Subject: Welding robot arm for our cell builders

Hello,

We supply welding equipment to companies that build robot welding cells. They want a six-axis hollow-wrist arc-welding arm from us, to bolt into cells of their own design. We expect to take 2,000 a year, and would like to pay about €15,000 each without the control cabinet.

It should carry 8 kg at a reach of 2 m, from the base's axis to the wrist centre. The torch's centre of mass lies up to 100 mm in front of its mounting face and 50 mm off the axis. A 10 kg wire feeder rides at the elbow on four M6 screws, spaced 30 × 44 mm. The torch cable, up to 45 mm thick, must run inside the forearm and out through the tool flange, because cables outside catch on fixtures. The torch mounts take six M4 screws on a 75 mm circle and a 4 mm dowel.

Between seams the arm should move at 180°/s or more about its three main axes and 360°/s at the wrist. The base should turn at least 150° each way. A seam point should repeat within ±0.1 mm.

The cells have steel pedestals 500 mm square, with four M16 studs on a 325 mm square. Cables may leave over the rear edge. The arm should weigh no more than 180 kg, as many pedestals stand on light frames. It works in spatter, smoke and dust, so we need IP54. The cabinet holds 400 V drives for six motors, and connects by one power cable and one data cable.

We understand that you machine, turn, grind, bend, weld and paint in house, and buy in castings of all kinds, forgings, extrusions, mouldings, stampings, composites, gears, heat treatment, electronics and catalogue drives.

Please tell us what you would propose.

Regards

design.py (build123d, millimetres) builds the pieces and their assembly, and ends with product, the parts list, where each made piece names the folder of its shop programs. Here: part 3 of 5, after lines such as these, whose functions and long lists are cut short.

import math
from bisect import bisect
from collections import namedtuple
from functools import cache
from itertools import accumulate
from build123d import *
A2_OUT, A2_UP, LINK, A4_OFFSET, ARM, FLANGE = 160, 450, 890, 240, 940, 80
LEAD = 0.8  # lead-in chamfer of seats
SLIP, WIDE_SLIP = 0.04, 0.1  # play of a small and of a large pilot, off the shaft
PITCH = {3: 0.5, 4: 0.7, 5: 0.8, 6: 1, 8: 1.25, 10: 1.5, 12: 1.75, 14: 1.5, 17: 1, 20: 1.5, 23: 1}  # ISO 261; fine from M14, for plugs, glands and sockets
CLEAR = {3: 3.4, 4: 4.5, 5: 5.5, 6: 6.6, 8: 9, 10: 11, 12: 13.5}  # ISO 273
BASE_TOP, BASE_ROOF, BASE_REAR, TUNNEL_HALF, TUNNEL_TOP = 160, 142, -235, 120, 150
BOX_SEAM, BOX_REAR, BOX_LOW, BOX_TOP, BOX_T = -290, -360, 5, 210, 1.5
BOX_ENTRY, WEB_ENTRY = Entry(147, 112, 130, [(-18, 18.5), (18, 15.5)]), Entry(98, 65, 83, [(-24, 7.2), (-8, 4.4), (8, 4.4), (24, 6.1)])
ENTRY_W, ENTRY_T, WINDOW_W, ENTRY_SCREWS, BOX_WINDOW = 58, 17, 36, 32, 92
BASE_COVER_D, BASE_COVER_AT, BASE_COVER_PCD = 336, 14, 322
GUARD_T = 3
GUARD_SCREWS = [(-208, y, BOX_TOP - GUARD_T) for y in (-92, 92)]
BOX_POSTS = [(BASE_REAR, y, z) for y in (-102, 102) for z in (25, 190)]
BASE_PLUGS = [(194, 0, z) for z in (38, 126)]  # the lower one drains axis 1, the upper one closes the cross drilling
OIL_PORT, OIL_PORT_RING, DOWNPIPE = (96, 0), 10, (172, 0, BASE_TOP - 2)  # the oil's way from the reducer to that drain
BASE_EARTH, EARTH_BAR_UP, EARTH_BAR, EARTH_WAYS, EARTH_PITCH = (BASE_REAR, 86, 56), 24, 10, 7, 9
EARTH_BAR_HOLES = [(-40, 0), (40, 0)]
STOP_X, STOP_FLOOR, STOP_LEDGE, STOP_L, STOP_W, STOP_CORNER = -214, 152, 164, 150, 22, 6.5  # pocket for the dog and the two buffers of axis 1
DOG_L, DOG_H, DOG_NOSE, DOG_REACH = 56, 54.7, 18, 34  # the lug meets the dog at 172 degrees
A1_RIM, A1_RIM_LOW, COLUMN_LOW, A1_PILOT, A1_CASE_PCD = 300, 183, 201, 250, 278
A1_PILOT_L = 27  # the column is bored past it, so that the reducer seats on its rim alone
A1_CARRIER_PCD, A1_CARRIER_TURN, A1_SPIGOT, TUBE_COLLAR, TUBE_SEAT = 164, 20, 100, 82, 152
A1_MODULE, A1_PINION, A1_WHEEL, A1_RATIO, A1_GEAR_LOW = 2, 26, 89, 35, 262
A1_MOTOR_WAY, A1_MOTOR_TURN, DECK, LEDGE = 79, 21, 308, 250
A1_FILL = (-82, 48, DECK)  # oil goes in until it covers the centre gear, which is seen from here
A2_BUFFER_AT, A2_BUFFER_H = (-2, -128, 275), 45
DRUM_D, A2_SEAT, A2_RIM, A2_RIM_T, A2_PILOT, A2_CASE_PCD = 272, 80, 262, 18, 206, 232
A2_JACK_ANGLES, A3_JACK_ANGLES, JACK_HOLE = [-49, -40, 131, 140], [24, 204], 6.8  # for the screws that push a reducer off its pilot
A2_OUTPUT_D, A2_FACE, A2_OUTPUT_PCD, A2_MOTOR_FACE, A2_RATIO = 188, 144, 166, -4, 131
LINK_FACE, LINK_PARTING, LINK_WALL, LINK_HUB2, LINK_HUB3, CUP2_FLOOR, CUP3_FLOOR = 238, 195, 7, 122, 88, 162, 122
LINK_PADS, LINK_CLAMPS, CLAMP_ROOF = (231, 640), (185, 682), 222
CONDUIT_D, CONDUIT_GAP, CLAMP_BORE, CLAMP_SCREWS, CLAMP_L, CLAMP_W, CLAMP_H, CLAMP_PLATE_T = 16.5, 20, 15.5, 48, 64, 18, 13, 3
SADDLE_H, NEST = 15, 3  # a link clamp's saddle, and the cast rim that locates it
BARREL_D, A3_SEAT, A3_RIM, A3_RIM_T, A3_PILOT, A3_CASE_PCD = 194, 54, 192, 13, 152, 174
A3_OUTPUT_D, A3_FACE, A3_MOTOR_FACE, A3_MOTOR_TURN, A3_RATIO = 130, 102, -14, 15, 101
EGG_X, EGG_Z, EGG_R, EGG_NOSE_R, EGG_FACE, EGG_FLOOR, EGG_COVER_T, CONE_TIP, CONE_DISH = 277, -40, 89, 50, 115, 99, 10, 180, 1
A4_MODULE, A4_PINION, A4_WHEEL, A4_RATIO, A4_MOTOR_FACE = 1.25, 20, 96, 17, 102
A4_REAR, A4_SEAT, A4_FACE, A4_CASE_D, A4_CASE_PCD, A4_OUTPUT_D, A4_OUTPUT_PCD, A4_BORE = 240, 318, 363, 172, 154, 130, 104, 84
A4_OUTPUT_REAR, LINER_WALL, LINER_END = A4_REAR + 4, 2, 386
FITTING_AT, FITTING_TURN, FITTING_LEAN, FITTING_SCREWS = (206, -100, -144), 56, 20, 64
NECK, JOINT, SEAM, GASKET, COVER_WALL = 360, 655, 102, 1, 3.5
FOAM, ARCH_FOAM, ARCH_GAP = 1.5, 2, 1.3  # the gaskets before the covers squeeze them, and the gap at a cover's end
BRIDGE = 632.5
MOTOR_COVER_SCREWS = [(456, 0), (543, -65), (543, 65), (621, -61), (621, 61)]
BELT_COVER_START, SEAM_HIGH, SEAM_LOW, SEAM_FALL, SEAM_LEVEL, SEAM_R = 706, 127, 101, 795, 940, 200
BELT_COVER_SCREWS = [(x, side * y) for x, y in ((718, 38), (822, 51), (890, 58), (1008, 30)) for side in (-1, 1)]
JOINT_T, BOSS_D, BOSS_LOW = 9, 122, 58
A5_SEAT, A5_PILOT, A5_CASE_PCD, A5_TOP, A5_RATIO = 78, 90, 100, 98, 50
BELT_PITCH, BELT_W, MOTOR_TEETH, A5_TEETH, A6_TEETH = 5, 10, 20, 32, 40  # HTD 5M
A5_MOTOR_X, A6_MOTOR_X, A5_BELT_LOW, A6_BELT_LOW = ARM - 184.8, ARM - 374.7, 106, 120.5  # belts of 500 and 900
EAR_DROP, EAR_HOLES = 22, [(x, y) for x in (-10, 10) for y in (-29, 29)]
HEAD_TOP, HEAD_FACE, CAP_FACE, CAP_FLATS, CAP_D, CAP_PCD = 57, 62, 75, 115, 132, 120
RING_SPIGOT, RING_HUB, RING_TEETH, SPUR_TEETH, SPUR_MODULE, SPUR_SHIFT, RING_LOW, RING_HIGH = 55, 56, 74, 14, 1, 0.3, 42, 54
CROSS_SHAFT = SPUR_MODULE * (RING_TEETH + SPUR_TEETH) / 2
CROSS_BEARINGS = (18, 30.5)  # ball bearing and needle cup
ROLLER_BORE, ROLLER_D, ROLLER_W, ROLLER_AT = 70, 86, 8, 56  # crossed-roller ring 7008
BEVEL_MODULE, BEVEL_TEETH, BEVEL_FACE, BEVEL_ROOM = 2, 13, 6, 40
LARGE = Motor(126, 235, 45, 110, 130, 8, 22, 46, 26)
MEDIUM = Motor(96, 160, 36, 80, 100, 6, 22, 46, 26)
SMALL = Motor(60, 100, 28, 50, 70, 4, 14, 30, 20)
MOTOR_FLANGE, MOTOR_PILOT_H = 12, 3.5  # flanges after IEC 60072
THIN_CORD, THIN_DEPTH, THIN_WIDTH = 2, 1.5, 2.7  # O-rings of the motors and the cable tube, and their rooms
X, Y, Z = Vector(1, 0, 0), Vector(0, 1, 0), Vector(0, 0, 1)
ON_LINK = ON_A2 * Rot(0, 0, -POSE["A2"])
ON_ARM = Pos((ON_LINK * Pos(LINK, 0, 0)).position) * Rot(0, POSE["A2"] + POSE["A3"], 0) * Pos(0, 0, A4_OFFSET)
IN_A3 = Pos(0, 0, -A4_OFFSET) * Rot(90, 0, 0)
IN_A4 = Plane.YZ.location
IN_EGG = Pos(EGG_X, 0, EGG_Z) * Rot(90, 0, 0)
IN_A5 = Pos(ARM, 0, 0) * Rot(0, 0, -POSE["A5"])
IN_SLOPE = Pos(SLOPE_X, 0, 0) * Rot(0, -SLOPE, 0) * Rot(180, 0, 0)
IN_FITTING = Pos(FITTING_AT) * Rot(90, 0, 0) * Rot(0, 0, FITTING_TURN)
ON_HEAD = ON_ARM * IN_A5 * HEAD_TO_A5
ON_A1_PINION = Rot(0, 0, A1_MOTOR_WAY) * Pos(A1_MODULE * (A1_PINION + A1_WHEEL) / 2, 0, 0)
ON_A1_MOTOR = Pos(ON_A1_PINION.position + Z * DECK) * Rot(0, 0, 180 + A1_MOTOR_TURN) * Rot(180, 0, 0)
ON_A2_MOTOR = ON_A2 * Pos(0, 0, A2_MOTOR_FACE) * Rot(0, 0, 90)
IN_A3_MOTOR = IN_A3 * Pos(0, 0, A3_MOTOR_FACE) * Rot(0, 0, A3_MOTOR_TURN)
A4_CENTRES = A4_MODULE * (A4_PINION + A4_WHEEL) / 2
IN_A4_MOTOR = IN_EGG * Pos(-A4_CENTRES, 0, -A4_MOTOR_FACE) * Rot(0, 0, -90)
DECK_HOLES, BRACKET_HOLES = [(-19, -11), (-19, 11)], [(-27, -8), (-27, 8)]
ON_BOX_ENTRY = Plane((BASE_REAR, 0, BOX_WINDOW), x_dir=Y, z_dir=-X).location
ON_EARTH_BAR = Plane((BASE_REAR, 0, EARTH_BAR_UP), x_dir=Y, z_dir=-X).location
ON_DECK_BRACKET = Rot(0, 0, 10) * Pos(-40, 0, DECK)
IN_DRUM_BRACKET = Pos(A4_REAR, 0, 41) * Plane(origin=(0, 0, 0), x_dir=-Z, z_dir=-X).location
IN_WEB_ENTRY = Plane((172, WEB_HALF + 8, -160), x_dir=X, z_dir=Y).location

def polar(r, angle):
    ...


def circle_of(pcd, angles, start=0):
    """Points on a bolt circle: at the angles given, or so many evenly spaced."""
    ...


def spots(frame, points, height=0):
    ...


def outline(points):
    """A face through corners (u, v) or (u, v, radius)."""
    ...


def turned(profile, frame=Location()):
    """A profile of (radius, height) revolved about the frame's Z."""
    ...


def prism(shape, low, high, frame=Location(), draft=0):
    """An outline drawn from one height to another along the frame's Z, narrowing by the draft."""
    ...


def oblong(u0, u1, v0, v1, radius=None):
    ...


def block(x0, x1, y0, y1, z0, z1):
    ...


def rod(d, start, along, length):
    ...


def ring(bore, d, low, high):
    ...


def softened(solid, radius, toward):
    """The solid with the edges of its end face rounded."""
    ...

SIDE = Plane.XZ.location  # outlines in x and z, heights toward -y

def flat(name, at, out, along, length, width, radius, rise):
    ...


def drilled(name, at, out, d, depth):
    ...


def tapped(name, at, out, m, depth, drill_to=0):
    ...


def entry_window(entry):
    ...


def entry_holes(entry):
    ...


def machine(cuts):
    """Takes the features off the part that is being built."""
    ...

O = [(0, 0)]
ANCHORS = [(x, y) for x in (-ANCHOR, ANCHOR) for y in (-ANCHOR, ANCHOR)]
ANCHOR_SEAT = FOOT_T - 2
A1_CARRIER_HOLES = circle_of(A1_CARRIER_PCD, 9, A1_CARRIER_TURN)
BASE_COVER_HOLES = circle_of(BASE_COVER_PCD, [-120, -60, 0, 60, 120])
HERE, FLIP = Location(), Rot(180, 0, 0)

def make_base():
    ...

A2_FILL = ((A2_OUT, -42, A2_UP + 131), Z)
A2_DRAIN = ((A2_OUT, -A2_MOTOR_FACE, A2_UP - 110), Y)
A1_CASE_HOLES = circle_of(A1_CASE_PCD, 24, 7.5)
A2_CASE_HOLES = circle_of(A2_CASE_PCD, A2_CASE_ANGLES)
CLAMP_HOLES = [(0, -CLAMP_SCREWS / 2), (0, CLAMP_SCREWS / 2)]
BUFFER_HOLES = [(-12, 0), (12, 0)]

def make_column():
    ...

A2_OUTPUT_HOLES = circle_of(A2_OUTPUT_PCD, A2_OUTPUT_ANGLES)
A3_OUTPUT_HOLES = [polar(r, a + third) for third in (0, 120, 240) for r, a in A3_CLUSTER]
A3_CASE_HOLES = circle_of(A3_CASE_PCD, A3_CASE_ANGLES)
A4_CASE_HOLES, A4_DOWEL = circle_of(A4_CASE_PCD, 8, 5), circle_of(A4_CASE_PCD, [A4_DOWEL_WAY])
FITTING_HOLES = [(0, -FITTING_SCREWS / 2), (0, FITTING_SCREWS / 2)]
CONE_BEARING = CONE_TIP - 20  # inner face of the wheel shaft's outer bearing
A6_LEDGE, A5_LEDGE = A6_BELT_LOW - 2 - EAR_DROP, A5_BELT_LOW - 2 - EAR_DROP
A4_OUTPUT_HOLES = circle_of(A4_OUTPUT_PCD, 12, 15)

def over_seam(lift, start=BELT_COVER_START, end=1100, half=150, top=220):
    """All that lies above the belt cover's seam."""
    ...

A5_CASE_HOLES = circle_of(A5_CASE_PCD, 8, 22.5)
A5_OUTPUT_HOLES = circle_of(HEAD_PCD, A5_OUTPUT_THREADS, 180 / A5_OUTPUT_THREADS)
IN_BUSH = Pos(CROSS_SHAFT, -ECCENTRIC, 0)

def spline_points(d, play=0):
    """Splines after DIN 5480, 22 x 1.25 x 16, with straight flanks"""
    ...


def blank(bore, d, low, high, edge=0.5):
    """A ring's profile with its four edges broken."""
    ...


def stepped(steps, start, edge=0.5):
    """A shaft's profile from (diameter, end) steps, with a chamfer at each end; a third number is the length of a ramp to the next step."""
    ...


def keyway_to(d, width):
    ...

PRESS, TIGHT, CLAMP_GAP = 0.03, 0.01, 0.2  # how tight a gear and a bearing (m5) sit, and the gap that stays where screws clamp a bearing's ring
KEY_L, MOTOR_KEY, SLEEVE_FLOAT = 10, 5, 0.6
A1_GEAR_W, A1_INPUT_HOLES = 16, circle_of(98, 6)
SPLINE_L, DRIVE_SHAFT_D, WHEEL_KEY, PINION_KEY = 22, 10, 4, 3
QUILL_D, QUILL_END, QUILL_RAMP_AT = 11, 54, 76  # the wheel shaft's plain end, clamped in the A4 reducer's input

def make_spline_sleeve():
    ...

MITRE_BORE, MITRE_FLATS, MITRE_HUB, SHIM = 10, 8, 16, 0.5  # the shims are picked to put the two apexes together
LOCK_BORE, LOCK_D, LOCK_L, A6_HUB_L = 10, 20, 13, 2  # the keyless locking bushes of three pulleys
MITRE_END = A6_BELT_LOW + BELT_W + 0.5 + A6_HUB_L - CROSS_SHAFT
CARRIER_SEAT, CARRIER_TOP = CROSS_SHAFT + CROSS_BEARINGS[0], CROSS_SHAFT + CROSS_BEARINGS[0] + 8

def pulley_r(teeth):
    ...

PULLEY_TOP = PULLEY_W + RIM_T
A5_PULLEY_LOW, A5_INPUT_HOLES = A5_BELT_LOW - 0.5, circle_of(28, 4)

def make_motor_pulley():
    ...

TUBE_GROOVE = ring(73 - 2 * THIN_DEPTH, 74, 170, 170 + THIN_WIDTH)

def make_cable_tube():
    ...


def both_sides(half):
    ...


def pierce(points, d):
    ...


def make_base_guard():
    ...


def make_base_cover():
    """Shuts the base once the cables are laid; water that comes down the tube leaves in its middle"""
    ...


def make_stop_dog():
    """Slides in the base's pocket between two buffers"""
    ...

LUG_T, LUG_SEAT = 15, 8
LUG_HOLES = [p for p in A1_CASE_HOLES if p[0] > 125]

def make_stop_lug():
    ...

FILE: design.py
def bend(t, leg):
    """Section of a square bend of radius t and its leg; the outer faces lie on u = 0 and v = 0."""
    with BuildSketch() as sketch:
        with Locations((-2 * t, 2 * t)):
            Circle(2 * t)
            Circle(t, mode=Mode.SUBTRACT)
            Rectangle(2 * t, 2 * t, align=(Align.MIN, Align.MAX), mode=Mode.INTERSECT)
        add(outline(oblong(-t, 0, 2 * t, leg)))
    return sketch.face()


BOX_HALF = (TUNNEL_HALF, (BOX_TOP - BOX_LOW) / 2)
BOX_MID, BOX_DEPTH = (BOX_TOP + BOX_LOW) / 2, BASE_REAR - BOX_SEAM - ARCH_GAP
ON_BOX = Plane((BASE_REAR, 0, BOX_MID), x_dir=-Y, z_dir=-X).location
ON_LID = Plane((BOX_REAR, 0, BOX_MID), x_dir=Y, z_dir=X).location
POST_HOLES = [(y, z - BOX_MID) for _, y, z in BOX_POSTS]
RDC_SIZE, RDC_AT, MEMORY_SIZE, MEMORY_AT, STANDOFF, BOARD_T = (170, 64), (0, 61), (24, 44), (-101, 0), 8, 1.6
RDC_HOLES, MEMORY_HOLES = [(u, v) for u in (-80, 0, 80) for v in (-27, 27)], [(0, -17), (0, 17)]
BOARD_POSTS = [(u + at[0], v + at[1]) for at, holes in ((RDC_AT, RDC_HOLES), (MEMORY_AT, MEMORY_HOLES)) for u, v in holes]
POWER_AT, DATA_AT, EARTH_AT, VENT_AT = (-58, 8), (-8, 52), (36, 84), (-61, 18)  # the vent: across the box's top, and from its floor
POWER_HOLES = [(POWER_AT[0] + u, POWER_AT[1] + v) for u in (-16, 16) for v in (-51.5, 51.5)]  # bulkhead housing, size 16 B


def pan_floor():
    return outline(oblong(*[side * (half - 2 * BOX_T) for half in BOX_HALF for side in (-1, 1)]))


def box_floor():
    with BuildSketch() as sketch:
        add(pan_floor())
        add(Pos(0, BOX_WINDOW - BOX_MID) * outline(entry_window(BOX_ENTRY)), mode=Mode.SUBTRACT)
        pierce(POST_HOLES, CLEAR[6])
        pierce([(-BASE_EARTH[1], BASE_EARTH[2] - BOX_MID)], CLEAR[6])
        pierce(BOARD_POSTS, 4.2)
        pierce([(u, v + EARTH_BAR_UP - BOX_MID) for u, v in EARTH_BAR_HOLES], CLEAR[5])
        pierce([(u, v + BOX_WINDOW - BOX_MID) for u, v in entry_holes(BOX_ENTRY)], CLEAR[5])
    return sketch.face()


def lid_floor():
    with BuildSketch() as sketch:
        add(pan_floor())
        add(Pos(POWER_AT) * outline(oblong(-17.5, 17.5, -43, 43, 2)), mode=Mode.SUBTRACT)
        pierce(POST_HOLES, CLEAR[6])
        pierce([EARTH_AT], CLEAR[8])
        pierce(POWER_HOLES, CLEAR[4])
        pierce([DATA_AT], 20.4)
    return sketch.face()


def fold_pan(floor, depth):
    """A floor with four sides folded up, corner to corner; the seam sealer in the corners is not drawn"""
    extrude(floor, BOX_T, Z)
    for k in range(4):
        out, half = BOX_HALF[k % 2], BOX_HALF[1 - k % 2]
        side = Rot(0, 0, 90 * k) * Pos(out, 0, 0)
        add(prism(bend(BOX_T, depth), 2 * BOX_T - half, half - 2 * BOX_T, side * SIDE))
        add(side * block(-BOX_T, 0, BOX_T + 0.3 - half, half - BOX_T - 0.3, 3 * BOX_T, depth))


def make_connector_box():
    with BuildPart() as part:
        fold_pan(box_floor(), BOX_DEPTH)
        add(rod(CLEAR[6], (VENT_AT[0], BOX_HALF[1], VENT_AT[1]), -Y, BOX_T), mode=Mode.SUBTRACT)
    return part.part


def make_box_lid():
    with BuildPart() as part:
        fold_pan(lid_floor(), BOX_SEAM - BOX_REAR)
    return part.part


BRACKET_T, BRACKET_FOOT, BRACKET_H, BRACKET_HALF, TONGUE_AT, TONGUE_W = 2, 34, 64, 21, 14, 8
DECK_T, DECK_FOOT, DECK_CLAMP_UP, DECK_CLAMP_L, DECK_CLAMP_H = 3, 27, 140, 70, 20  # the clamp stands high, so that the cables twist over a long stretch
DECK_BORES, DECK_CLAMP_HOLES = [(-9, 21), (13, CLAMP_BORE)], [(0, -28), (0, 28)]


def bracket_tongue(base):
    """Half the outline of the bracket's upright: a tongue whose head keeps a cable tie on."""
    root, neck, top, inner = base + 22, base + BRACKET_H - 5, base + BRACKET_H, 2 * TONGUE_AT - BRACKET_HALF
    a, b = TONGUE_AT + TONGUE_W / 2, TONGUE_AT - TONGUE_W / 2
    return [(*p, 1) for p in ((root, BRACKET_HALF), (root, a), (neck, a), (neck, BRACKET_HALF), (top, BRACKET_HALF), (top, inner), (neck, inner), (neck, b), (root, b))]


def make_cable_bracket():
    with BuildPart() as part:
        with BuildSketch():
            add(outline(both_sides([(-BRACKET_FOOT, BRACKET_HALF, 3), (-2 * BRACKET_T, BRACKET_HALF)])))
            pierce(BRACKET_HOLES, CLEAR[5])
        extrude(amount=BRACKET_T)
        add(prism(bend(BRACKET_T, 10), -BRACKET_HALF, BRACKET_HALF, SIDE))
        add(prism(both_sides([(10, BRACKET_HALF), *bracket_tongue(0)]), 0, BRACKET_T, Plane(origin=(0, 0, 0), x_dir=Z, z_dir=-X).location))
    return part.part


def deck_foot(end):
    with BuildSketch() as sketch:
        add(outline(both_sides([(-DECK_FOOT, DECK_CLAMP_L / 2, 8), (end, DECK_CLAMP_L / 2)])))
        pierce(DECK_HOLES, CLEAR[5])
    return sketch.face()


def deck_upright():
    with BuildSketch() as sketch:
        add(outline(both_sides([(10, DECK_CLAMP_L / 2), (DECK_CLAMP_UP + CLAMP_W / 2, DECK_CLAMP_L / 2, 3)])))
        pierce([(DECK_CLAMP_UP, v) for _, v in DECK_CLAMP_HOLES], CLEAR[6])
    return sketch.face()


def make_deck_bracket():
    with BuildPart() as part:
        extrude(deck_foot(-2 * DECK_T), DECK_T, Z)
        add(prism(bend(DECK_T, 10), -DECK_CLAMP_L / 2, DECK_CLAMP_L / 2, SIDE))
        add(prism(deck_upright(), 0, DECK_T, Plane(origin=(0, 0, 0), x_dir=Z, z_dir=-X).location))
    return part.part


GASKET_HOLE, GASKET_BUTT = 5, 0.3  # for M4; how far a flat gasket's ends press into the wall under the arch gasket
MOTOR_GASKET_END, BELT_GASKET_END = BRIDGE + GASKET_BUTT, BELT_COVER_START - GASKET_BUTT
MOTOR_GASKET = ([(MOTOR_GASKET_END, 64), (560, 69), (495, 69), (480, 66), (466, 59), (456, 49), (446, 29), (441, 9)],
                [(MOTOR_GASKET_END, 51), (560, 55), (495, 56), (478, 50), (466, 32), (464, 9)])
BELT_GASKET = ([(BELT_GASKET_END, 48), (750, 48), (785, 50), (860, 59), (920, 64), (940, 64), (960, 61), (980, 54), (1005, 37), (1017, 20), (1021, 7)],
               [(BELT_GASKET_END, 30), (728, 30), (740, 41), (822, 43), (860, 52), (890, 50), (920, 57), (940, 57), (960, 54), (980, 47), (994, 32), (1000, 17), (1012, 7)])


def gasket_flat(edges, screws):
    """A horseshoe between an outer and an inner edge, notched for the screws in the cover's rim, and pierced for one that stands inside it."""
    outer, inner = map(both_sides, edges)
    with BuildSketch() as sketch:
        add(outline(outer + inner[::-1]))
        add([Pos(x, y) * Rot(0, 0, math.copysign(90 if x < ARM else 35, y)) * outline(oblong(-GASKET_HOLE / 2, 30, -GASKET_HOLE / 2, GASKET_HOLE / 2)) for x, y in screws if y], mode=Mode.SUBTRACT)
        pierce([(x, y) for x, y in screws if not y], GASKET_HOLE)
    return sketch.face()


def make_motor_cover_gasket():
    with BuildPart() as part:
        extrude(Pos(0, 0, SEAM) * gasket_flat(MOTOR_GASKET, MOTOR_COVER_SCREWS), FOAM, Z)
    return part.part


def make_belt_cover_gasket():
    with BuildPart() as part:
        extrude(gasket_flat(BELT_GASKET, BELT_COVER_SCREWS), 2 * SEAM_HIGH, Z)
        add(over_seam(0, BELT_GASKET_END) - over_seam(FOAM, 600, 1200, 160, 230), mode=Mode.INTERSECT)
    return part.part


MOTOR_ARCH = [(103.5, 65), (116, 62), (127.5, 55), (137, 45), (144, 32), (148.5, 18), (150, 6)], [(103.5, 57), (120, 50), (134, 34), (142, 10)]
BELT_ARCH = [(128.5, 49), (136.5, 48), (141, 45), (145.5, 40), (150.5, 30), (154.5, 10)], [(128.5, 42), (137, 39), (143.5, 28), (147, 10)]


def arch_gasket(edges):
    """Closes the gap at a cover's open end"""
    with BuildPart() as part:
        with BuildSketch():
            add(outline(both_sides(edges[0]) + both_sides(edges[1])[::-1]))
        extrude(amount=ARCH_FOAM)
    return part.part


def make_motor_arch_gasket():
    return arch_gasket(MOTOR_ARCH)


def make_belt_arch_gasket():
    return arch_gasket(BELT_ARCH)


# ================================================================ Conduit clamps: Z across the split
CONDUITS = (-CONDUIT_GAP / 2, CONDUIT_GAP / 2)
Clamp = namedtuple("Clamp", "length height bores holes threaded")

CLAMP_CAP = Clamp(CLAMP_L, CLAMP_H, [(v, CLAMP_BORE) for v in CONDUITS], CLAMP_HOLES, False)
CLAMP_SADDLE = CLAMP_CAP._replace(height=SADDLE_H, threaded=True)
DECK_CLAMP = Clamp(DECK_CLAMP_L, DECK_CLAMP_H, DECK_BORES, DECK_CLAMP_HOLES, False)


def clamp_section(clamp):
    half = clamp.length / 2
    with BuildSketch() as sketch:
        add(outline([(-half, 0), (half, 0), (half, clamp.height, 2), (-half, clamp.height, 2)]))
        for v, d in clamp.bores:
            pierce([(v, 0)], d)
    return sketch.face()


def clamp_cuts(clamp):
    mouths = spots(HERE, clamp.holes)
    return [tapped("screws", mouths, -Z, 6, clamp.height + 2) if clamp.threaded else drilled("screws", mouths, -Z, CLEAR[6], clamp.height + 1)]


def clamp_half(clamp):
    with BuildPart() as part:
        add(prism(clamp_section(clamp), -CLAMP_W / 2, CLAMP_W / 2, IN_A4))
        machine(clamp_cuts(clamp))
    return part.part


def make_clamp_cap():
    return clamp_half(CLAMP_CAP)


def make_clamp_saddle():
    """Two screws from outside the link draw it onto the cables, and the cap onto the link's roof."""
    return clamp_half(CLAMP_SADDLE)


def make_deck_clamp():
    return clamp_half(DECK_CLAMP)


def make_clamp_plate():
    with BuildPart() as part:
        with BuildSketch():
            RectangleRounded(CLAMP_W, CLAMP_L, 2)
            pierce(CLAMP_HOLES, CLEAR[6])
        extrude(amount=CLAMP_PLATE_T)
    return part.part


FITTING_L, FITTING_REACH, FITTING_EAR, EAR_TAPER = 84, 28, 10, 38
FITTING_OUT = Vector(polar(1, 90 + FITTING_LEAN)[0], 0, polar(1, 90 + FITTING_LEAN)[1])
FITTING_MOUTH = X * 2 + FITTING_OUT * FITTING_REACH
FITTING_SECTION = [(-23, 0), (23, 0), (23, 18), *[(round(p.X, 2), round(p.Z, 2)) for p in (FITTING_MOUTH + Y.cross(FITTING_OUT) * s for s in (14, -13))]]


def fitting_cuts():
    outward = [Vector(polar(1, half + side * EAR_TAPER)) for half in (0, 180) for side in (-1, 1)]
    return [*[flat("ear flank", [out * 45 + Z * (FITTING_EAR + 0.5)], -Z, Z.cross(out), 76, 26, 5.5, FITTING_EAR + 0.5) for out in outward],
            flat("ears", [(0, y, FITTING_EAR) for y in (-36, 36)], Z, X, 62, 26, 5.5, 22), drilled("screws", spots(HERE, FITTING_HOLES, FITTING_EAR), Z, CLEAR[6], FITTING_EAR + 1),
            drilled("conduit ways", [FITTING_MOUTH + Y * v for v in CONDUITS], FITTING_OUT, CONDUIT_D, 36)]


def make_conduit_fitting():
    with BuildPart() as part:
        add(prism(FITTING_SECTION, -FITTING_L / 2, FITTING_L / 2, SIDE))
        machine(fitting_cuts())
    return part.part


# ================================================================ Boards
RESOLVER_SOCKETS = [(-68 + 21 * k, -15) for k in range(6)]
DATA_NETS, MEMORY_NETS = ["+24V", "GND", "RX_P", "RX_N", "TX_N", "TX_P"], ["+3V3", "GND", "SCL", "SDA"]


def resolver_nets(axis):
    return [f"SIN{axis}_P", f"COS{axis}_P", f"TEMP{axis}", "EXC_" + "AABBCC"[axis - 1], f"SIN{axis}_N", f"COS{axis}_N", "GND", "GND"]


def bare_board(size, holes):
    with BuildPart() as part:
        with BuildSketch():
            Rectangle(*size)
            pierce(holes, 3.2)
        extrude(amount=BOARD_T)
    return part.part


def make_resolver_board():
    return bare_board(RDC_SIZE, RDC_HOLES)


def make_memory_board():
    return bare_board(MEMORY_SIZE, MEMORY_HOLES)


# ================================================================ Bought parts, to their catalogue sizes
def unit(solids, less=(), standard=""):
    with BuildPart() as part:
        add(solids)
        if less:
            add(less, mode=Mode.SUBTRACT)
    piece = part.part
    piece.material = standard
    return piece


def bores(points, d, low, high):
    return [rod(d, (*p, low), Z, high - low) for p in points]


def hexagon(flats, low, high):
    return prism(circle_of(flats / math.cos(math.pi / 6), 6), low, high)


def threads(points, m, mouth, end, male=False):
    return [{"male": male, "d": m, "pitch": PITCH[m], "from": [*p, mouth], "to": [*p, end]} for p in points]


CAP_HEAD = {3: (5.5, 2.5), 4: (7, 3), 5: (8.5, 4), 6: (10, 5), 8: (13, 6), 10: (16, 8), 12: (18, 10)}  # ISO 4762: head, key
NUTS = {4: (7, 3.2), 6: (10, 5.2), 8: (13, 6.8), 16: (24, 14.8)}  # ISO 4032


@cache
def cap_screw(m, length):
    head, key = CAP_HEAD[m]
    return unit(turned([(0, -length), (m / 2 - 0.06 * m, -length), (m / 2, 0.06 * m - length), (m / 2, 0), (head / 2, 0), (head / 2, 0.9 * m), (head / 2 - 0.1 * m, m), (0, m)]),
                hexagon(key, 0.45 * m, m), f"ISO4762 M{m}x{length}")


@cache
def button_screw(m, length):
    return unit(turned([(0, -length), (m / 2, -length), (m / 2, 0), (0.95 * m, 0), (0.95 * m, 0.12 * m), (0.72 * m, 0.38 * m), (0.4 * m, 0.55 * m), (0, 0.55 * m)]),
                hexagon(0.6 * m, 0.2 * m, m), f"ISO7380 M{m}x{length}")


def set_screw(m, length):
    return unit(bores(O, m, -length, 0), hexagon(m / 2, -m / 2, 0), f"ISO4026 M{m}x{length}")


def nut(m):
    return unit(hexagon(NUTS[m][0], 0, NUTS[m][1]), bores(O, m, 0, 20), f"ISO4032 M{m}")


def washer(bore, d, t, standard=""):
    return unit(turned(ring(bore, d, 0, t)), standard=standard)


def screw_plug(m, length):
    """DIN 908."""
    return unit(turned([(0, -length), (m / 2, -length), (m / 2, 0), (m / 2 + 2.5, 0), (m / 2 + 2.5, 3), (0, 3)]), hexagon(m // 2 - 1, -2, 3))


def diamond_pin():
    """A dowel whose free half is relieved along X, so that only its two lands on Y locate"""
    return unit([rod(5 + PRESS, (0, 0, 0), Z, 8), rod(5 - SLIP / 2, (0, 0, 8), Z, 8) & prism([(2, 0), (0, 3.1), (-2, 0), (0, -3.1)], 8, 16)])


def key(width, length=KEY_L):
    return unit(prism(oblong(-width / 2, width / 2, -length / 2, length / 2, width / 2 - 0.01), 0, width, IN_A4))


def inner_ring(bore, d, width):
    return washer(bore, bore + 0.32 * (d - bore), width)


def outer_ring(bore, d, width):
    return unit(turned(blank(bore + 0.35 * (d - bore), d, 0, width, 0.3)))


def shaft_seal(bore, d, width):
    a, b = bore / 2, d / 2
    return unit(turned([(a + 0.6, width), (b, width), (b, 0), (b - 1.2, 0), (b - 1.2, width - 1.2), (a + 1.6, width - 1.2), (a + 1.6, 0.6), (a, 0.6), (a, 2)]))


O_CORD, O_DEPTH, O_WIDTH = 3, 2.45, 4


def o_ring(pilot):
    return unit(Solid.make_torus(pilot / 2 - O_DEPTH + O_CORD / 2, O_CORD / 2))


def thin_o_ring(bore, cord=THIN_CORD):
    return unit(Solid.make_torus((bore + cord) / 2, cord / 2))


def edge_seal():
    """A sponge profile that is pushed over the box's rim"""
    def frame(lip, low, high):
        outer, inner = (prism(oblong(*[side * (half + more) for half in BOX_HALF for side in (-1, 1)]), low, high) for more in (lip, -BOX_T - lip))
        return outer - inner
    return unit(frame(1, BOX_DEPTH - 5, BOX_DEPTH + ARCH_FOAM), frame(0, 0, BOX_DEPTH))


def o_groove(pilot, at):
    return turned(ring(pilot - 2 * O_DEPTH, pilot + 2, at - O_WIDTH / 2, at + O_WIDTH / 2))


# ---- Servomotors: the flange is z = 0, the shaft points to +Z, the sockets lie on +X
def motor_sockets(m):
    """Mouths of the power and the resolver socket: angled on the main motors, straight on the others."""
    across = [side * (m.plug / 2 + (14 if m is LARGE else 5)) for side in (1, -1)]
    if m is LARGE:
        return [Pos(m.side / 2 + m.plug, v, m.plug * 0.6 - m.length) for v in across]
    return [Pos(m.side / 2 + 8, v, -m.plug * 0.6 - m.length) * Rot(0, 90, 0) for v in across]


def motor_housing(m):
    h, notch, room, back = m.side / 2, m.pcd / 2 * math.sqrt(0.5) - 1.3 * m.screw, 0.3 * m.side, -m.length - m.cap
    cross = [(p.X, p.Y, 2) for k in range(4) for u, v in ((h, -notch), (h, notch), (notch + 2, notch + 2)) for p in [Vector(u, v).rotate(Axis.Z, 90 * k)]]
    with BuildPart() as part:
        add([prism(oblong(-h, h, -h, h, m.side / 12), -MOTOR_FLANGE, 0), prism(cross, -m.length, -MOTOR_FLANGE), turned(stepped([(m.pilot - SLIP, MOTOR_PILOT_H)], -1))])
        add(prism(oblong(-h - 1, h + 1, -h - 1, h + 1), -0.7 * m.length, 1.5 - 0.7 * m.length) - prism(oblong(1 - h, h - 1, 1 - h, h - 1), -m.length, 0), mode=Mode.SUBTRACT)  # seam of the brake
        add(turned([(0, back - 5), (0.16 * m.side, back - 5, 1), (0.16 * m.side, back), (0.44 * m.side, back, 3), (0.45 * m.side, -m.length), (0, -m.length)]))  # resolver cap
        add(prism(oblong(0, h, -notch - 2, notch + 2, 4), back + 2, -m.length))
        if m is LARGE:  # screws of the end shield
            add([Pos(*p, -m.length) * FLIP * cap_screw(4, 10) for p in oblong(3 - notch, notch - 3, 5 - h, h - 5)])
        for mouth in motor_sockets(m):
            add(mouth * (rod(m.plug, (-m.plug, 0, -m.plug), -X, 6) if m is LARGE else rod(m.plug - 3, (0, 0, -9), Z, 9 + SOCKET_L)))
        add(bores(circle_of(m.pcd, 4, 45), CLEAR[m.screw], -MOTOR_FLANGE, 0), mode=Mode.SUBTRACT)
        add(turned([(0, back + 6), (room, back + 6), (room, -m.length), (m.shaft / 2 + 2.03, -m.length), (m.shaft / 2 + 2.03, 10 - m.length), (room, 10 - m.length),
                    (room, -20), (m.shaft / 2 + 2.03, -20), (m.shaft / 2 + 2.03, 4), (0, 4)]), mode=Mode.SUBTRACT)
    return part.part


def motor_rotor(m):
    splined = m.shaft == LARGE.shaft
    steps = [(m.shaft + 4, -0.62 * m.length), (0.6 * m.side - 2, -26), (m.shaft + 4, m.reach - SPLINE_L if splined else 4)]
    end = [prism(spline_points(m.shaft, -0.02), m.reach - SPLINE_L - 1, m.reach)] if splined else [rod(m.shaft, (0, 0, 0), Z, m.reach), in_keyseat(HERE, m.shaft, MOTOR_KEY, m.reach - 10) * key(MOTOR_KEY, 16)]
    return unit([turned(stepped(steps, 8 - m.length - m.cap)), *end], bores(O, 8, m.reach - 20, m.reach) if splined else ())


def motor_brake(m):
    return unit(turned(blank(m.shaft + 5, 0.6 * m.side, 10 - m.length, -0.7 * m.length)))


def motor_resolver(m):
    return unit(turned(blank(m.shaft + 5, 0.6 * m.side, -m.length - 16, -m.length)))


PLUG_L, SOCKET_L = 52, 8


def angled_socket(d):
    return unit([rod(d - 3, (0, 0, -1), Z, SOCKET_L + 1), softened(rod(d, (0, 0, 0), -Z, 1.7 * d), d / 5, -Z), rod(d - 4, (0, 0, -d), -X, d), rod(d, (-d, 0, -d), X, 3)])


def round_plug(d):
    return unit(turned([(0, SOCKET_L + 2), (d / 2 - 1.5, SOCKET_L + 2), (d / 2 - 1.5, 0), (d / 2 + 1, 0), (d / 2 + 1, 14), (d / 2 - 1, 15), (d / 2 - 1, 34), (d / 2, 35), (d / 2, 44), (d / 2 - 4, PLUG_L), (0, PLUG_L)]))


WRIST_SOCKETS, WRIST_SOCKET_D = {axis: [Vector(x, side * 32, z) for side in (1, -1)] for axis, x, z in (("A5", 96, -10), ("A6", 44, -1))}, (17, 12)  # M17 for power, M12 for the resolver
MOTOR_SHOULDER = 1


def gearmotor_case(axis):
    """A 40 mm servomotor along +X with its angle head and two angled sockets; the output face is z = 0."""
    slots, mouths = [prism(oblong(x - 3.75, x + 3.75, y - 2.25, y + 2.25, 2.2), -30, 0) for x, y in EAR_HOLES], WRIST_SOCKETS[axis]
    return unit([prism(oblong(-21, 21, -20, 20, 4), -40, 0), prism(oblong(-17, 17, -35, 35, 4), -EAR_DROP, 4 - EAR_DROP), prism(oblong(-20, 20, -40, 0, 6), 20, 100, IN_A4), rod(36, (100, 0, -20), X, 16),
                 block(mouths[0].X + 6, mouths[0].X + 18, -33, 33, -15, -2), *[rod(d, mouth, X, 18) for mouth, d in zip(mouths, WRIST_SOCKET_D)]], [*slots, *bores(O, 12.06, -30, 0)])


def gearmotor_shaft():
    return unit(turned(stepped([(12, MOTOR_SHOULDER), (LOCK_BORE - SLIP / 2, MOTOR_SHOULDER + LOCK_L)], -29.5)))


def locking_bush():
    """Four screws draw two slit cones together, which makes a press fit on the shaft and in the hub. The cones are drawn tightened, as one ring"""
    screws = circle_of((LOCK_BORE + LOCK_D) / 2, 4, 45)
    return unit([turned(blank(LOCK_BORE - SLIP / 2 - PRESS, LOCK_D + 2 * PRESS, 0, LOCK_L, 0.2)), *bores(screws, 4.4, LOCK_L, LOCK_L + 2.5)],
                [block(0, LOCK_D, -0.4, 0.4, 0, LOCK_L), *[Pos(p) * hexagon(2, LOCK_L + 1, LOCK_L + 3) for p in screws]])


COUPLING_D, COUPLING_L, COUPLING_SLIT, COUPLING_SEAT, COUPLING_SCREWS = 34, 40, 1.2, 4, [(11.5, 10), (11.5, 30)]


def coupling():
    """Keyed to both shafts, and slit along one side."""
    half = COUPLING_L / 2
    keyways = [block(0, keyway_to(d, w), -w / 2, w / 2, low, low + half + 0.5) for d, w, low in ((SMALL.shaft, MOTOR_KEY, 0), (DRIVE_SHAFT_D, PINION_KEY, half))]
    holes = [IN_A4 * hole for d, low in ((4, -half), (CLEAR[4], 0), (7.6, COUPLING_SEAT)) for hole in bores(COUPLING_SCREWS, d, low, half)]
    return unit(turned(blank(DRIVE_SHAFT_D, COUPLING_D, 0, COUPLING_L, 1)), [*bores(O, SMALL.shaft, 0, half + 0.5), *keyways, *holes, block(-COUPLING_SLIT / 2, COUPLING_SLIT / 2, 0, half, 0, COUPLING_L)])


# ---- Reducers; their teeth, cranks and main bearings stay undrawn
A1_CASE_TOP = COLUMN_LOW + A1_PILOT_L


def a1_reducer_case():
    pilot = (A1_PILOT - WIDE_SLIP) / 2
    return unit(turned([(108.03, 166), (124, 166), (124, A1_RIM_LOW), (A1_RIM / 2, A1_RIM_LOW, 1), (A1_RIM / 2, COLUMN_LOW, 1), (pilot, COLUMN_LOW), (pilot, A1_CASE_TOP - 1), (pilot - 1, A1_CASE_TOP),
                        (55.53, A1_CASE_TOP), (55.53, 218.1), (108.03, 218.1)]), [o_groove(A1_PILOT, COLUMN_LOW + 12), *bores(A1_CASE_HOLES, CLEAR[10], 170, 210), *bores(circle_of(2 * OIL_PORT[0], 6), 20, 218, A1_CASE_TOP)])


def a1_reducer_carrier():
    spigot = (A1_SPIGOT - SLIP) / 2
    return unit(turned([(36.5, TUBE_SEAT + 6), (37.5, TUBE_SEAT + 4), (spigot - 0.5, TUBE_SEAT + 4), (spigot, TUBE_SEAT + 4.5), (spigot, BASE_TOP), (108, BASE_TOP), (108, 218), (56, 218), (56, 190), (36.5, 190)]),
                [*bores(A1_CARRIER_HOLES, 12, BASE_TOP, BASE_TOP + 26), *bores([OIL_PORT], 8, BASE_TOP, 180), turned(ring(2 * OIL_PORT[0] - 10, 2 * OIL_PORT[0] + 10, 172, 218))])  # its sump and drain


def a1_reducer_input():
    return unit(turned([(38, 190.1), (55.5, 190.1), (55.5, A1_GEAR_LOW), (42 - SLIP / 2, A1_GEAR_LOW), (42 - SLIP / 2, A1_GEAR_LOW + 6), (38, A1_GEAR_LOW + 6)]), bores(A1_INPUT_HOLES, 6, A1_GEAR_LOW - 14, A1_GEAR_LOW))


Cycloid = namedtuple("Cycloid", "back seat rim rim_t pilot hub hub_top output face motor_face case_holes output_holes screw jacks")
A2_UNIT = Cycloid(46, A2_SEAT, A2_RIM, A2_RIM_T, A2_PILOT, 208, LINK_HUB2 - 2, A2_OUTPUT_D, A2_FACE, A2_MOTOR_FACE, A2_CASE_HOLES, A2_OUTPUT_HOLES, 10, circle_of(A2_CASE_PCD, A2_JACK_ANGLES))
A3_UNIT = Cycloid(26, A3_SEAT, A3_RIM, A3_RIM_T, A3_PILOT, 156, LINK_HUB3 - 2, A3_OUTPUT_D, A3_FACE, A3_MOTOR_FACE, A3_CASE_HOLES, A3_OUTPUT_HOLES, 8, circle_of(A3_CASE_PCD, A3_JACK_ANGLES))


def sleeve_at(u):
    return u.motor_face + LARGE.reach - SPLINE_L


def cycloid_case(u):
    pilot, top = (u.pilot - WIDE_SLIP) / 2, u.seat + u.rim_t
    return unit(turned([(u.output / 2, u.back), (pilot - 1, u.back), (pilot, u.back + 1), (pilot, u.seat), (u.rim / 2, u.seat, 1), (u.rim / 2, top, 2), (u.hub / 2, top, 1), (u.hub / 2, u.hub_top, 2),
                        (u.output / 2, u.hub_top)]), [o_groove(u.pilot, u.seat - 10), *bores(u.case_holes, CLEAR[u.screw], u.seat, top), *bores(u.jacks, JACK_HOLE, u.seat, top)])


def cycloid_output(u):
    r, sun = (u.output - WIDE_SLIP) / 2, sleeve_at(u) + 2 * SPLINE_L + 1
    return unit(turned([(19, u.back), (r, u.back), (r, u.face - 1), (r - 1, u.face), (0, u.face), (0, u.face - 12), (14.2, u.face - 12), (14.2, sun), (19, sun)]), bores(u.output_holes, u.screw, u.face - 22, u.face))


def cycloid_input(u):
    shoulder = sleeve_at(u) + 2 * SPLINE_L
    return unit([prism(spline_points(LARGE.shaft, -0.02), shoulder - SPLINE_L + 1, shoulder), rod(28, (0, 0, shoulder), Z, u.face - 12.1 - shoulder)])


A4_SCREW_SEAT, A4_OUTPUT_SEAT = A4_SEAT - 33, A4_FACE - 49
QUILL_HUB, QUILL_COLLAR, QUILL_SCREW, QUILL_SCREW_SEAT = (18, 52), (30, 60, 72), [(10.5, 66)], 3  # the input's slit clamping hub; its screw is reached from the drum's rear
IN_QUILL = IN_A4.inverse() * IN_EGG


def a4_reducer_case():
    holes = [*bores(A4_CASE_HOLES, CLEAR[6], A4_REAR, A4_SEAT), *bores(A4_CASE_HOLES, 11, A4_REAR, A4_SCREW_SEAT), *bores(DRUM_BRACKET_HOLES, 5, A4_REAR, A4_REAR + 12), *bores(A4_DOWEL, 5.02, A4_SEAT - 9, A4_SEAT)]
    hub = [*bores(O, QUILL_HUB[0] + 0.06, QUILL_HUB[1] - 0.1, 90), *bores(O, QUILL_COLLAR[0] + 5, QUILL_COLLAR[1] - 1, 90), IN_A4 * bores(QUILL_SCREW, 10, -40, 0)[0]]
    return unit(turned(blank(118.06, A4_CASE_D - WIDE_SLIP, A4_REAR, A4_SEAT, 1)), [*holes, *[IN_QUILL * room for room in hub]])


DRUM_BRACKET_HOLES = [(round(p.Y, 2), round(p.Z, 2)) for p in spots(IN_DRUM_BRACKET, BRACKET_HOLES)]


def a4_reducer_output():
    r = (A4_OUTPUT_D - SLIP) / 2
    return unit(turned([(A4_BORE / 2, A4_OUTPUT_REAR + LEAD), (A4_BORE / 2 + LEAD, A4_OUTPUT_REAR), (59, A4_OUTPUT_REAR), (59, A4_SEAT + 0.1), (r, A4_SEAT + 0.1), (r, A4_FACE - 1), (r - 0.5, A4_FACE), (A4_BORE / 2, A4_FACE)]),
                [*bores(A4_OUTPUT_HOLES, CLEAR[6], A4_REAR, A4_FACE), *bores(A4_OUTPUT_HOLES, 11, A4_REAR, A4_OUTPUT_SEAT)])


def a4_reducer_input():
    (d, low, high), slit = QUILL_COLLAR, COUPLING_SLIT / 2
    holes = [IN_A4 * bores(QUILL_SCREW, size, -d, end)[0] for size, end in ((5, d), (CLEAR[5], 0), (9, -QUILL_SCREW_SEAT))]
    return unit([turned(ring(QUILL_D, *QUILL_HUB, low + 1)), turned(blank(QUILL_D, d, low, high))], [*holes, block(-slit, slit, 0, d, low - 4, high)])


A5_FLANGE_T, A5_COVER_T = 8, 10


def a5_reducer_case():
    """The bearing's outer ring, the flexspline's brim and the rear cover."""
    r, cover = (A5_PILOT - SLIP) / 2, A5_TOP - A5_COVER_T
    return unit(turned([(40.03, BOSS_LOW + 1), (r - 1, BOSS_LOW + 1), (r, BOSS_LOW + 2), (r, A5_SEAT), (55, A5_SEAT), (55, A5_SEAT + A5_FLANGE_T), (45, A5_SEAT + A5_FLANGE_T), (45, A5_TOP),
                        (17.03, A5_TOP), (17.03, cover), (40.03, cover)]), [o_groove(A5_PILOT, A5_SEAT - 9), *bores(A5_CASE_HOLES, CLEAR[4], A5_SEAT, A5_TOP)])


def a5_reducer_output():
    """The circular spline and the bearing's inner ring, with blind threads in front."""
    r, back = BEVEL_ROOM / 2, A5_TOP - A5_COVER_T - 0.1
    return unit(turned([(r, HEAD_TOP + 0.5), (r + 0.5, HEAD_TOP), (40, HEAD_TOP), (40, back), (17.03, back), (17.03, CARRIER_TOP), (r, CARRIER_TOP)]), bores(A5_OUTPUT_HOLES, 3, HEAD_TOP, HEAD_TOP + 9))


def a5_reducer_input():
    top = A5_PULLEY_LOW + 1.5
    return unit(turned(blank(14, 34 - SLIP, CARRIER_TOP + 1, top, 0.3)), bores(A5_INPUT_HOLES, 3, top - 8, top))


def belt(teeth, centres):
    """A toothed belt round a pulley at the origin and the motor's at -X; only its back is drawn"""
    def loop(more):
        big, small = pulley_r(teeth) + more, pulley_r(MOTOR_TEETH) + more
        turn = 90 + math.degrees(math.asin((big - small) / centres))
        a, b = Vector(polar(big, turn)), Vector(polar(small, turn)) - X * centres
        with BuildSketch() as sketch:
            with BuildLine():
                ThreePointArc((a.X, -a.Y), (big, 0), a)
                Line(a, b)
                ThreePointArc(b, (-small - centres, 0), (b.X, -b.Y))
                Line((b.X, -b.Y), (a.X, -a.Y))
            make_face()
        return prism(sketch.face(), 0, BELT_W)
    return unit(loop(1.7), loop(0.03))


# ---- Connectors on the lid: z = 0 is its outer face
def power_socket():
    return unit([prism(oblong(-21.5, 21.5, -57, 57, 4), -4, 0), prism(oblong(-21.5, 21.5, -46.5, 46.5, 4), -28, -4)],
                [block(-17, 17, -42, 42, -28, 0), *bores([(u - POWER_AT[0], v - POWER_AT[1]) for u, v in POWER_HOLES], CLEAR[4], -4, 0)])


def power_insert():
    return unit(block(-17, 17, -42, 42, -26, 6))


HOOD_OUT = Vector(0, -0.8, -0.6)
HOOD_NECK = Vector(0, -30, -78)


def power_hood():
    side = Plane(origin=(0, 0, 0), x_dir=-Z, z_dir=X).location
    shell = prism([(28, -47), (92, -47, 20), (100, 47, 32), (28, 47)], -21.5, 21.5, side)
    lever = turned(ring(72, 84, -25, 25), side * Pos(42, 0)) & block(-30, 30, -50, 50, -100, -30)  # locking lever
    gland = [Plane(HOOD_NECK, z_dir=HOOD_OUT) * hexagon(36, 26, 36), rod(35, HOOD_NECK, HOOD_OUT, 34), softened(rod(32, HOOD_NECK, HOOD_OUT, 54), 6, HOOD_OUT)]
    return unit([softened(softened(shell, 4, X), 4, -X), lever, *gland, rod(12, (-27, 0, -42), X, 54)])


def data_socket():
    return unit([hexagon(25, -5, 0), *bores(O, 20, 0, 8), *bores(O, 23, -7 - SOCKET_L, -5)])


def lock_nut():
    return unit(hexagon(25, 0, 4), bores(O, 20, 0, 4))


def earth_bar():
    """Its wires enter from the side, each under a screw of its own."""
    ways, half = [(EARTH_PITCH * (k - EARTH_WAYS // 2), 0) for k in range(EARTH_WAYS)], EARTH_BAR / 2
    return unit([block(EARTH_BAR_HOLES[0][0] - 6, EARTH_BAR_HOLES[1][0] + 6, -half, half, 0, EARTH_BAR), *bores(ways, 6, EARTH_BAR, EARTH_BAR + 3)],
                [*bores(EARTH_BAR_HOLES, CLEAR[5], 0, EARTH_BAR), *[rod(4.5, (u, -half, half), Y, EARTH_BAR) for u, _ in ways], block(-50, 50, -0.5, 0.5, EARTH_BAR + 2, EARTH_BAR + 3)])


def box_vent():
    return unit([hexagon(11, 0, 2), softened(rod(10, (0, 0, 2), Z, 3), 1, Z), *bores(O, 6, -7, 0)], bores(O, 4, 4, 5))


def entry_half(entry):
    """Half a cable entry frame, about its middle; a grommet for several cables is drawn as one bore"""
    low, high = -ENTRY_T / 2, ENTRY_T / 2
    return unit(prism([(-entry.length / 2, 0), (entry.length / 2, 0), (entry.length / 2, ENTRY_W / 2, 5), (-entry.length / 2, ENTRY_W / 2, 5)], low, high),
                [*bores(entry_holes(entry)[2:], CLEAR[5], low, high), *[rod(d, (u, 0, low), Z, ENTRY_T) for u, d in entry.cables]])


POST_L = BASE_REAR - BOX_REAR - 2 * BOX_T


def box_post():
    return unit([hexagon(10, 0, POST_L), *bores(O, 6, -10, 0)], bores(O, 6, POST_L - 14, POST_L))


def a1_buffer():
    return unit(prism(both_sides([(DOG_L / 2, STOP_W / 2 - 0.2), (STOP_L / 2, STOP_W / 2 - 0.2, STOP_CORNER)]), 0, DOG_H))


BUFFER_PLATE = 4


def a2_buffer():
    return unit(softened(prism(oblong(-23, 23, -13, 13, 5), 0, A2_BUFFER_H, draft=1), 2, Z), [*bores(BUFFER_HOLES, CLEAR[6], 0, BUFFER_PLATE), *bores(BUFFER_HOLES, 11, BUFFER_PLATE, A2_BUFFER_H)])


def stud_buffer(d, height, stud):
    return unit(turned([(0, -2 * stud), (stud / 2, -2 * stud), (stud / 2, 0), (d / 2, 0), (d / 2, height, 2), (0, height)]))


def grease_nipple():
    """DIN 71412 A."""
    return unit([turned([(0, -5.5), (2.5, -5.5), (2.5, 5), (2.2, 7), (3.25, 9), (3.25, 10), (2, 12), (0, 12)]), hexagon(7, 0, 4)])


def taper_plug(m):
    """DIN 906."""
    return unit(bores(O, m, -9, -1), hexagon(m / 2, -5, 0))


# ================================================================ Assembly
BODIES, COPIES, STANDARD = {}, {}, {}


def fit(body, name, piece, *places):
    """Copies of a piece at their places, noted on the body that carries them."""
    if piece.material:
        STANDARD[name] = {"bought": piece.material}
    for _ in places:
        COPIES.setdefault(name, []).append(f"{name}-{len(COPIES.get(name, [])) + 1}")
        BODIES.setdefault(body, []).append(COPIES[name][-1])
    return [place * piece for place in places]


def pattern(frame, points, height=0, turn=HERE):
    return [frame * Pos(u, v, height) * turn for u, v in points]


def pointing(frame, points, out):
    return [frame * Plane(Vector(p), z_dir=out).location for p in points]


def up(frame, height, turn=0):
    return frame * Pos(0, 0, height) * Rot(0, 0, turn)


ON_A3, ON_A4, ON_EGG, ON_FITTING, ON_SLOPE = (ON_ARM * frame for frame in (IN_A3, IN_A4, IN_EGG, IN_FITTING, IN_SLOPE))
ON_A3_MOTOR, ON_A4_MOTOR, ON_DRUM_BRACKET = ON_ARM * IN_A3_MOTOR, ON_ARM * IN_A4_MOTOR, ON_ARM * IN_DRUM_BRACKET
ON_A4_PINION = ON_EGG * Pos(-A4_CENTRES, 0, 0) * Rot(0, 0, 180 + 180 / A4_PINION)
ON_A4_ROTOR = up(ON_A4_PINION, -A4_MOTOR_FACE)
ON_COUPLING = up(ON_A4_ROTOR, SMALL.reach - COUPLING_L / 2)
ON_WRIST, ON_A5 = ON_ARM * Pos(ARM, 0, 0), ON_ARM * IN_A5
ON_A5_MOTOR, ON_A6_MOTOR = ON_ARM * Pos(A5_MOTOR_X, 0, A5_LEDGE + EAR_DROP), ON_ARM * Pos(A6_MOTOR_X, 0, A6_LEDGE + EAR_DROP)
ON_A5_DRIVER, ON_A6_DRIVER = up(ON_A5_MOTOR, PULLEY_TOP + 0.5) * FLIP, up(ON_A6_MOTOR, 1.5)
ON_MITRE_SHAFT = up(ON_A5, CROSS_SHAFT, 180)
ON_A6_PULLEY = up(ON_MITRE_SHAFT, MITRE_END - A6_HUB_L) * FLIP
ON_CROSS_SHAFT, ON_BUSH = ON_HEAD * Pos(CROSS_SHAFT, 0, 0), ON_HEAD * IN_BUSH
ON_FLANGE = ON_HEAD * Rot(0, 0, 180 / RING_TEETH)
ON_POWER, ON_DATA, ON_EARTH = (ON_LID * Pos(at) for at in (POWER_AT, DATA_AT, EARTH_AT))
ON_RDC, ON_MEMORY = (ON_BOX * Pos(*at, STANDOFF) for at in (RDC_AT, MEMORY_AT))
ON_LINK_CLAMPS = [ON_LINK * Pos(x, 0, CLAMP_ROOF - CLAMP_H) for x in LINK_CLAMPS]
ON_DECK_CLAMP = ON_DECK_BRACKET * Plane((DECK_CLAMP_H, 0, DECK_CLAMP_UP), x_dir=Z, z_dir=-X).location
ON_STOP, AT_BOX_ENTRY, AT_WEB_ENTRY = Pos(STOP_X, 0, STOP_FLOOR), up(ON_BOX_ENTRY, BOX_T + ENTRY_T / 2), up(ON_ARM * IN_WEB_ENTRY, ENTRY_T / 2)
ON_VENT = ON_BOX * Plane((VENT_AT[0], BOX_HALF[1], VENT_AT[1]), z_dir=Y).location
MOTORS = {"A1": (LARGE, ON_A1_MOTOR), "A2": (LARGE, ON_A2_MOTOR), "A3": (MEDIUM, ON_A3_MOTOR), "A4": (SMALL, ON_A4_MOTOR)}
B6001, B6800, B6900, ROLLER = (12, 28, 8), (10, 19, 5), (10, 22, 6), (ROLLER_BORE, ROLLER_D, ROLLER_W)


def in_keyseat(frame, d, width, at):
    return frame * Pos(d / 2 - 0.6 * width, 0, at)


def across_arm(x):
    return ON_ARM * Plane((x, 0, 0), x_dir=Z, z_dir=-X).location


def motor_screws(axis):
    return pattern(MOTORS[axis][1], circle_of(MOTORS[axis][0].pcd, 4, 45), -MOTOR_FLANGE, FLIP)

def plugs(axis):
    return [MOTORS[axis][1] * mouth for mouth in motor_sockets(MOTORS[axis][0])]


if __name__ == "__main__":
    large_housing, large_rotor, large_brake, large_resolver = motor_housing(LARGE), motor_rotor(LARGE), motor_brake(LARGE), motor_resolver(LARGE)
    sleeve, clamp_cap, motor_pulley, m23_plug, oil_plug = make_spline_sleeve(), make_clamp_cap(), make_motor_pulley(), round_plug(LARGE.plug), screw_plug(14, 12)
    pulley_bush, ring_6800, race_6800 = locking_bush(), inner_ring(*B6800), outer_ring(*B6800)
    dowel = unit(bores(O, 5, 0, 16), standard="ISO2338 5x16")
    wheel_bearings, (cross_bearing, needle_cup) = [up(ON_EGG, z) for z in (EGG_FLOOR - 8, CONE_BEARING)], [up(ON_CROSS_SHAFT, z) for z in CROSS_BEARINGS]
    shim, port_plug = washer(10.1, 13, SHIM), taper_plug(14)
    a1_rotor = Pos(ON_A1_PINION.position + Z * DECK) * Rot(0, 0, A1_MOTOR_WAY + 180 / A1_PINION) * FLIP
    assembly = Compound(children=[
        *fit("base", "Base", make_base(), HERE),  # Base
        *fit("base", "Anchor stud", unit(bores(O, 16, -55, 0), standard="ROD M16x55"), *pattern(HERE, ANCHORS, 55)),  # Anchor stud
        *fit("base", "Anchor washer", washer(17, 30, 3, "ISO7089 M16"), *pattern(HERE, ANCHORS, ANCHOR_SEAT)),  # Anchor washer
        *fit("base", "Anchor nut", nut(16), *pattern(HERE, ANCHORS, ANCHOR_SEAT + 3)),  # Anchor nut
        *fit("base", "Base plug", oil_plug, *pointing(HERE, BASE_PLUGS, X)),  # Base plug
        *fit("base", "Cable tube", make_cable_tube(), HERE),  # Cable tube
        *fit("base", "Tube O-ring", thin_o_ring(2 * TUBE_GROOVE[0][0]), up(HERE, TUBE_GROOVE[0][1] + THIN_WIDTH / 2)),  # Tube O-ring
        *fit("base", "A1 reducer carrier", a1_reducer_carrier(), HERE),  # A1 reducer carrier
        *fit("base", "A1 carrier screw", cap_screw(12, 40), *pattern(HERE, A1_CARRIER_HOLES, BASE_ROOF, FLIP)),  # A1 carrier screw
        *fit("base", "Oil port O-ring", thin_o_ring(OIL_PORT_RING), Pos(*OIL_PORT, BASE_TOP - THIN_DEPTH / 2)),  # Oil port O-ring
        *fit("base", "Drain plug", port_plug, Pos(DOWNPIPE)),  # Drain plug
        *fit("base", "Stop dog", make_stop_dog(), ON_STOP),  # Stop dog
        *fit("base", "A1 buffer", a1_buffer(), up(ON_STOP, 0, 90), up(ON_STOP, 0, -90)),  # A1 buffer
        *fit("base", "Base cover", make_base_cover(), up(HERE, BASE_COVER_AT - BOX_T)),  # Base cover
        *fit("base", "Base cover screw", button_screw(5, 8), *pattern(HERE, BASE_COVER_HOLES, BASE_COVER_AT - BOX_T, FLIP)),  # Base cover screw
        *fit("base", "Base guard", make_base_guard(), up(HERE, BOX_TOP - GUARD_T)),  # Base guard
        *fit("base", "Guard screw", cap_screw(6, 12), *[up(Pos(p), GUARD_T) for p in GUARD_SCREWS]),  # Guard screw
        *fit("base", "Connector box", make_connector_box(), ON_BOX),  # Connector box
        *fit("base", "Box seal", edge_seal(), ON_BOX),  # Box seal
        *fit("base", "Earth screw", cap_screw(6, 10), *pointing(Pos(-BOX_T, 0, 0), [BASE_EARTH], -X)),  # Earth screw
        *fit("base", "Earth bar", earth_bar(), up(ON_EARTH_BAR, BOX_T)),  # Earth bar
        *fit("base", "Earth bar screw", cap_screw(5, 20), *pattern(ON_EARTH_BAR, EARTH_BAR_HOLES, BOX_T + EARTH_BAR)),  # Earth bar screw
        *fit("base", "Box vent", box_vent(), ON_VENT),  # Box vent
        *fit("base", "Vent nut", nut(6), up(ON_VENT, -BOX_T) * FLIP),  # Vent nut
        *fit("base", "Box post", box_post(), *pattern(ON_BOX, POST_HOLES, BOX_T)),  # Box post
        *fit("base", "Box lid", make_box_lid(), ON_LID),  # Box lid
        *fit("base", "Lid screw", cap_screw(6, 12), *pattern(ON_LID, POST_HOLES, 0, FLIP)),  # Lid screw
        *fit("base", "Board standoff", washer(3, 4.2, STANDOFF, "STANDOFF M3x8"), *pattern(ON_BOX, BOARD_POSTS)),  # Board standoff
        *fit("base", "Resolver board", make_resolver_board(), ON_RDC),  # Resolver board
        *fit("base", "Memory board", make_memory_board(), ON_MEMORY),  # Memory board
        *fit("base", "Board screw", cap_screw(3, 6), *pattern(ON_BOX, BOARD_POSTS, STANDOFF + BOARD_T)),  # Board screw
        *fit("base", "Motor socket", power_socket(), ON_POWER),  # Motor socket
        *fit("base", "Motor socket insert", power_insert(), ON_POWER),  # Motor socket insert
        *fit("base", "Motor cable hood", power_hood(), ON_POWER),  # Motor cable hood
        *fit("base", "Socket screw", cap_screw(4, 12), *pattern(ON_LID, POWER_HOLES, -4, FLIP)),  # Socket screw
        *fit("base", "Socket nut", nut(4), *pattern(ON_LID, POWER_HOLES, BOX_T)),  # Socket nut
        *fit("base", "Data socket", data_socket(), ON_DATA),  # Data socket
        *fit("base", "Data socket nut", lock_nut(), up(ON_DATA, BOX_T)),  # Data socket nut
        *fit("base", "Data plug", round_plug(LARGE.plug), up(ON_DATA, -7) * FLIP),  # Data plug
        *fit("base", "Earth stud", cap_screw(8, 25), up(ON_EARTH, BOX_T)),  # Earth stud
        *fit("base", "Earth nut", nut(8), ON_EARTH * FLIP, up(ON_EARTH * FLIP, NUTS[8][1] + 3.2)),  # Earth nut
        *fit("base", "Earth washer", washer(8.4, 16, 1.6, "ISO7089 M8"), *[up(ON_EARTH * FLIP, NUTS[8][1] + t) for t in (0, 1.6)]),  # Earth washer
        *fit("base", "Box entry frame", entry_half(BOX_ENTRY), AT_BOX_ENTRY, AT_BOX_ENTRY * FLIP),  # Box entry frame
        *fit("base", "Entry screw", cap_screw(5, 30), *pattern(AT_BOX_ENTRY, entry_holes(BOX_ENTRY), ENTRY_T / 2)),  # Entry screw

        *fit("column", "Column", make_column(), HERE),  # Column
        *fit("column", "A1 reducer case", a1_reducer_case(), HERE),  # A1 reducer case
        *fit("column", "A1 O-ring", o_ring(A1_PILOT), up(HERE, COLUMN_LOW + 12)),  # A1 O-ring
        *fit("column", "A1 case screw", cap_screw(10, 35), *pattern(HERE, [p for p in A1_CASE_HOLES if p not in LUG_HOLES], A1_RIM_LOW, FLIP)),  # A1 case screw
        *fit("column", "Stop lug", make_stop_lug(), up(HERE, A1_RIM_LOW - LUG_T)),  # Stop lug
        *fit("column", "Lug screw", cap_screw(10, 40), *pattern(HERE, LUG_HOLES, A1_RIM_LOW - LUG_T + LUG_SEAT, FLIP)),  # Lug screw
        *fit("column", "A1 tube seal", shaft_seal(72, 84, 7), up(HERE, DECK - 9)),  # A1 tube seal
        *fit("column", "Oil plug", oil_plug, *[pointing(HERE, [at], out)[0] for at, out in (A2_FILL, A2_DRAIN)], Pos(A1_FILL)),  # Oil plug
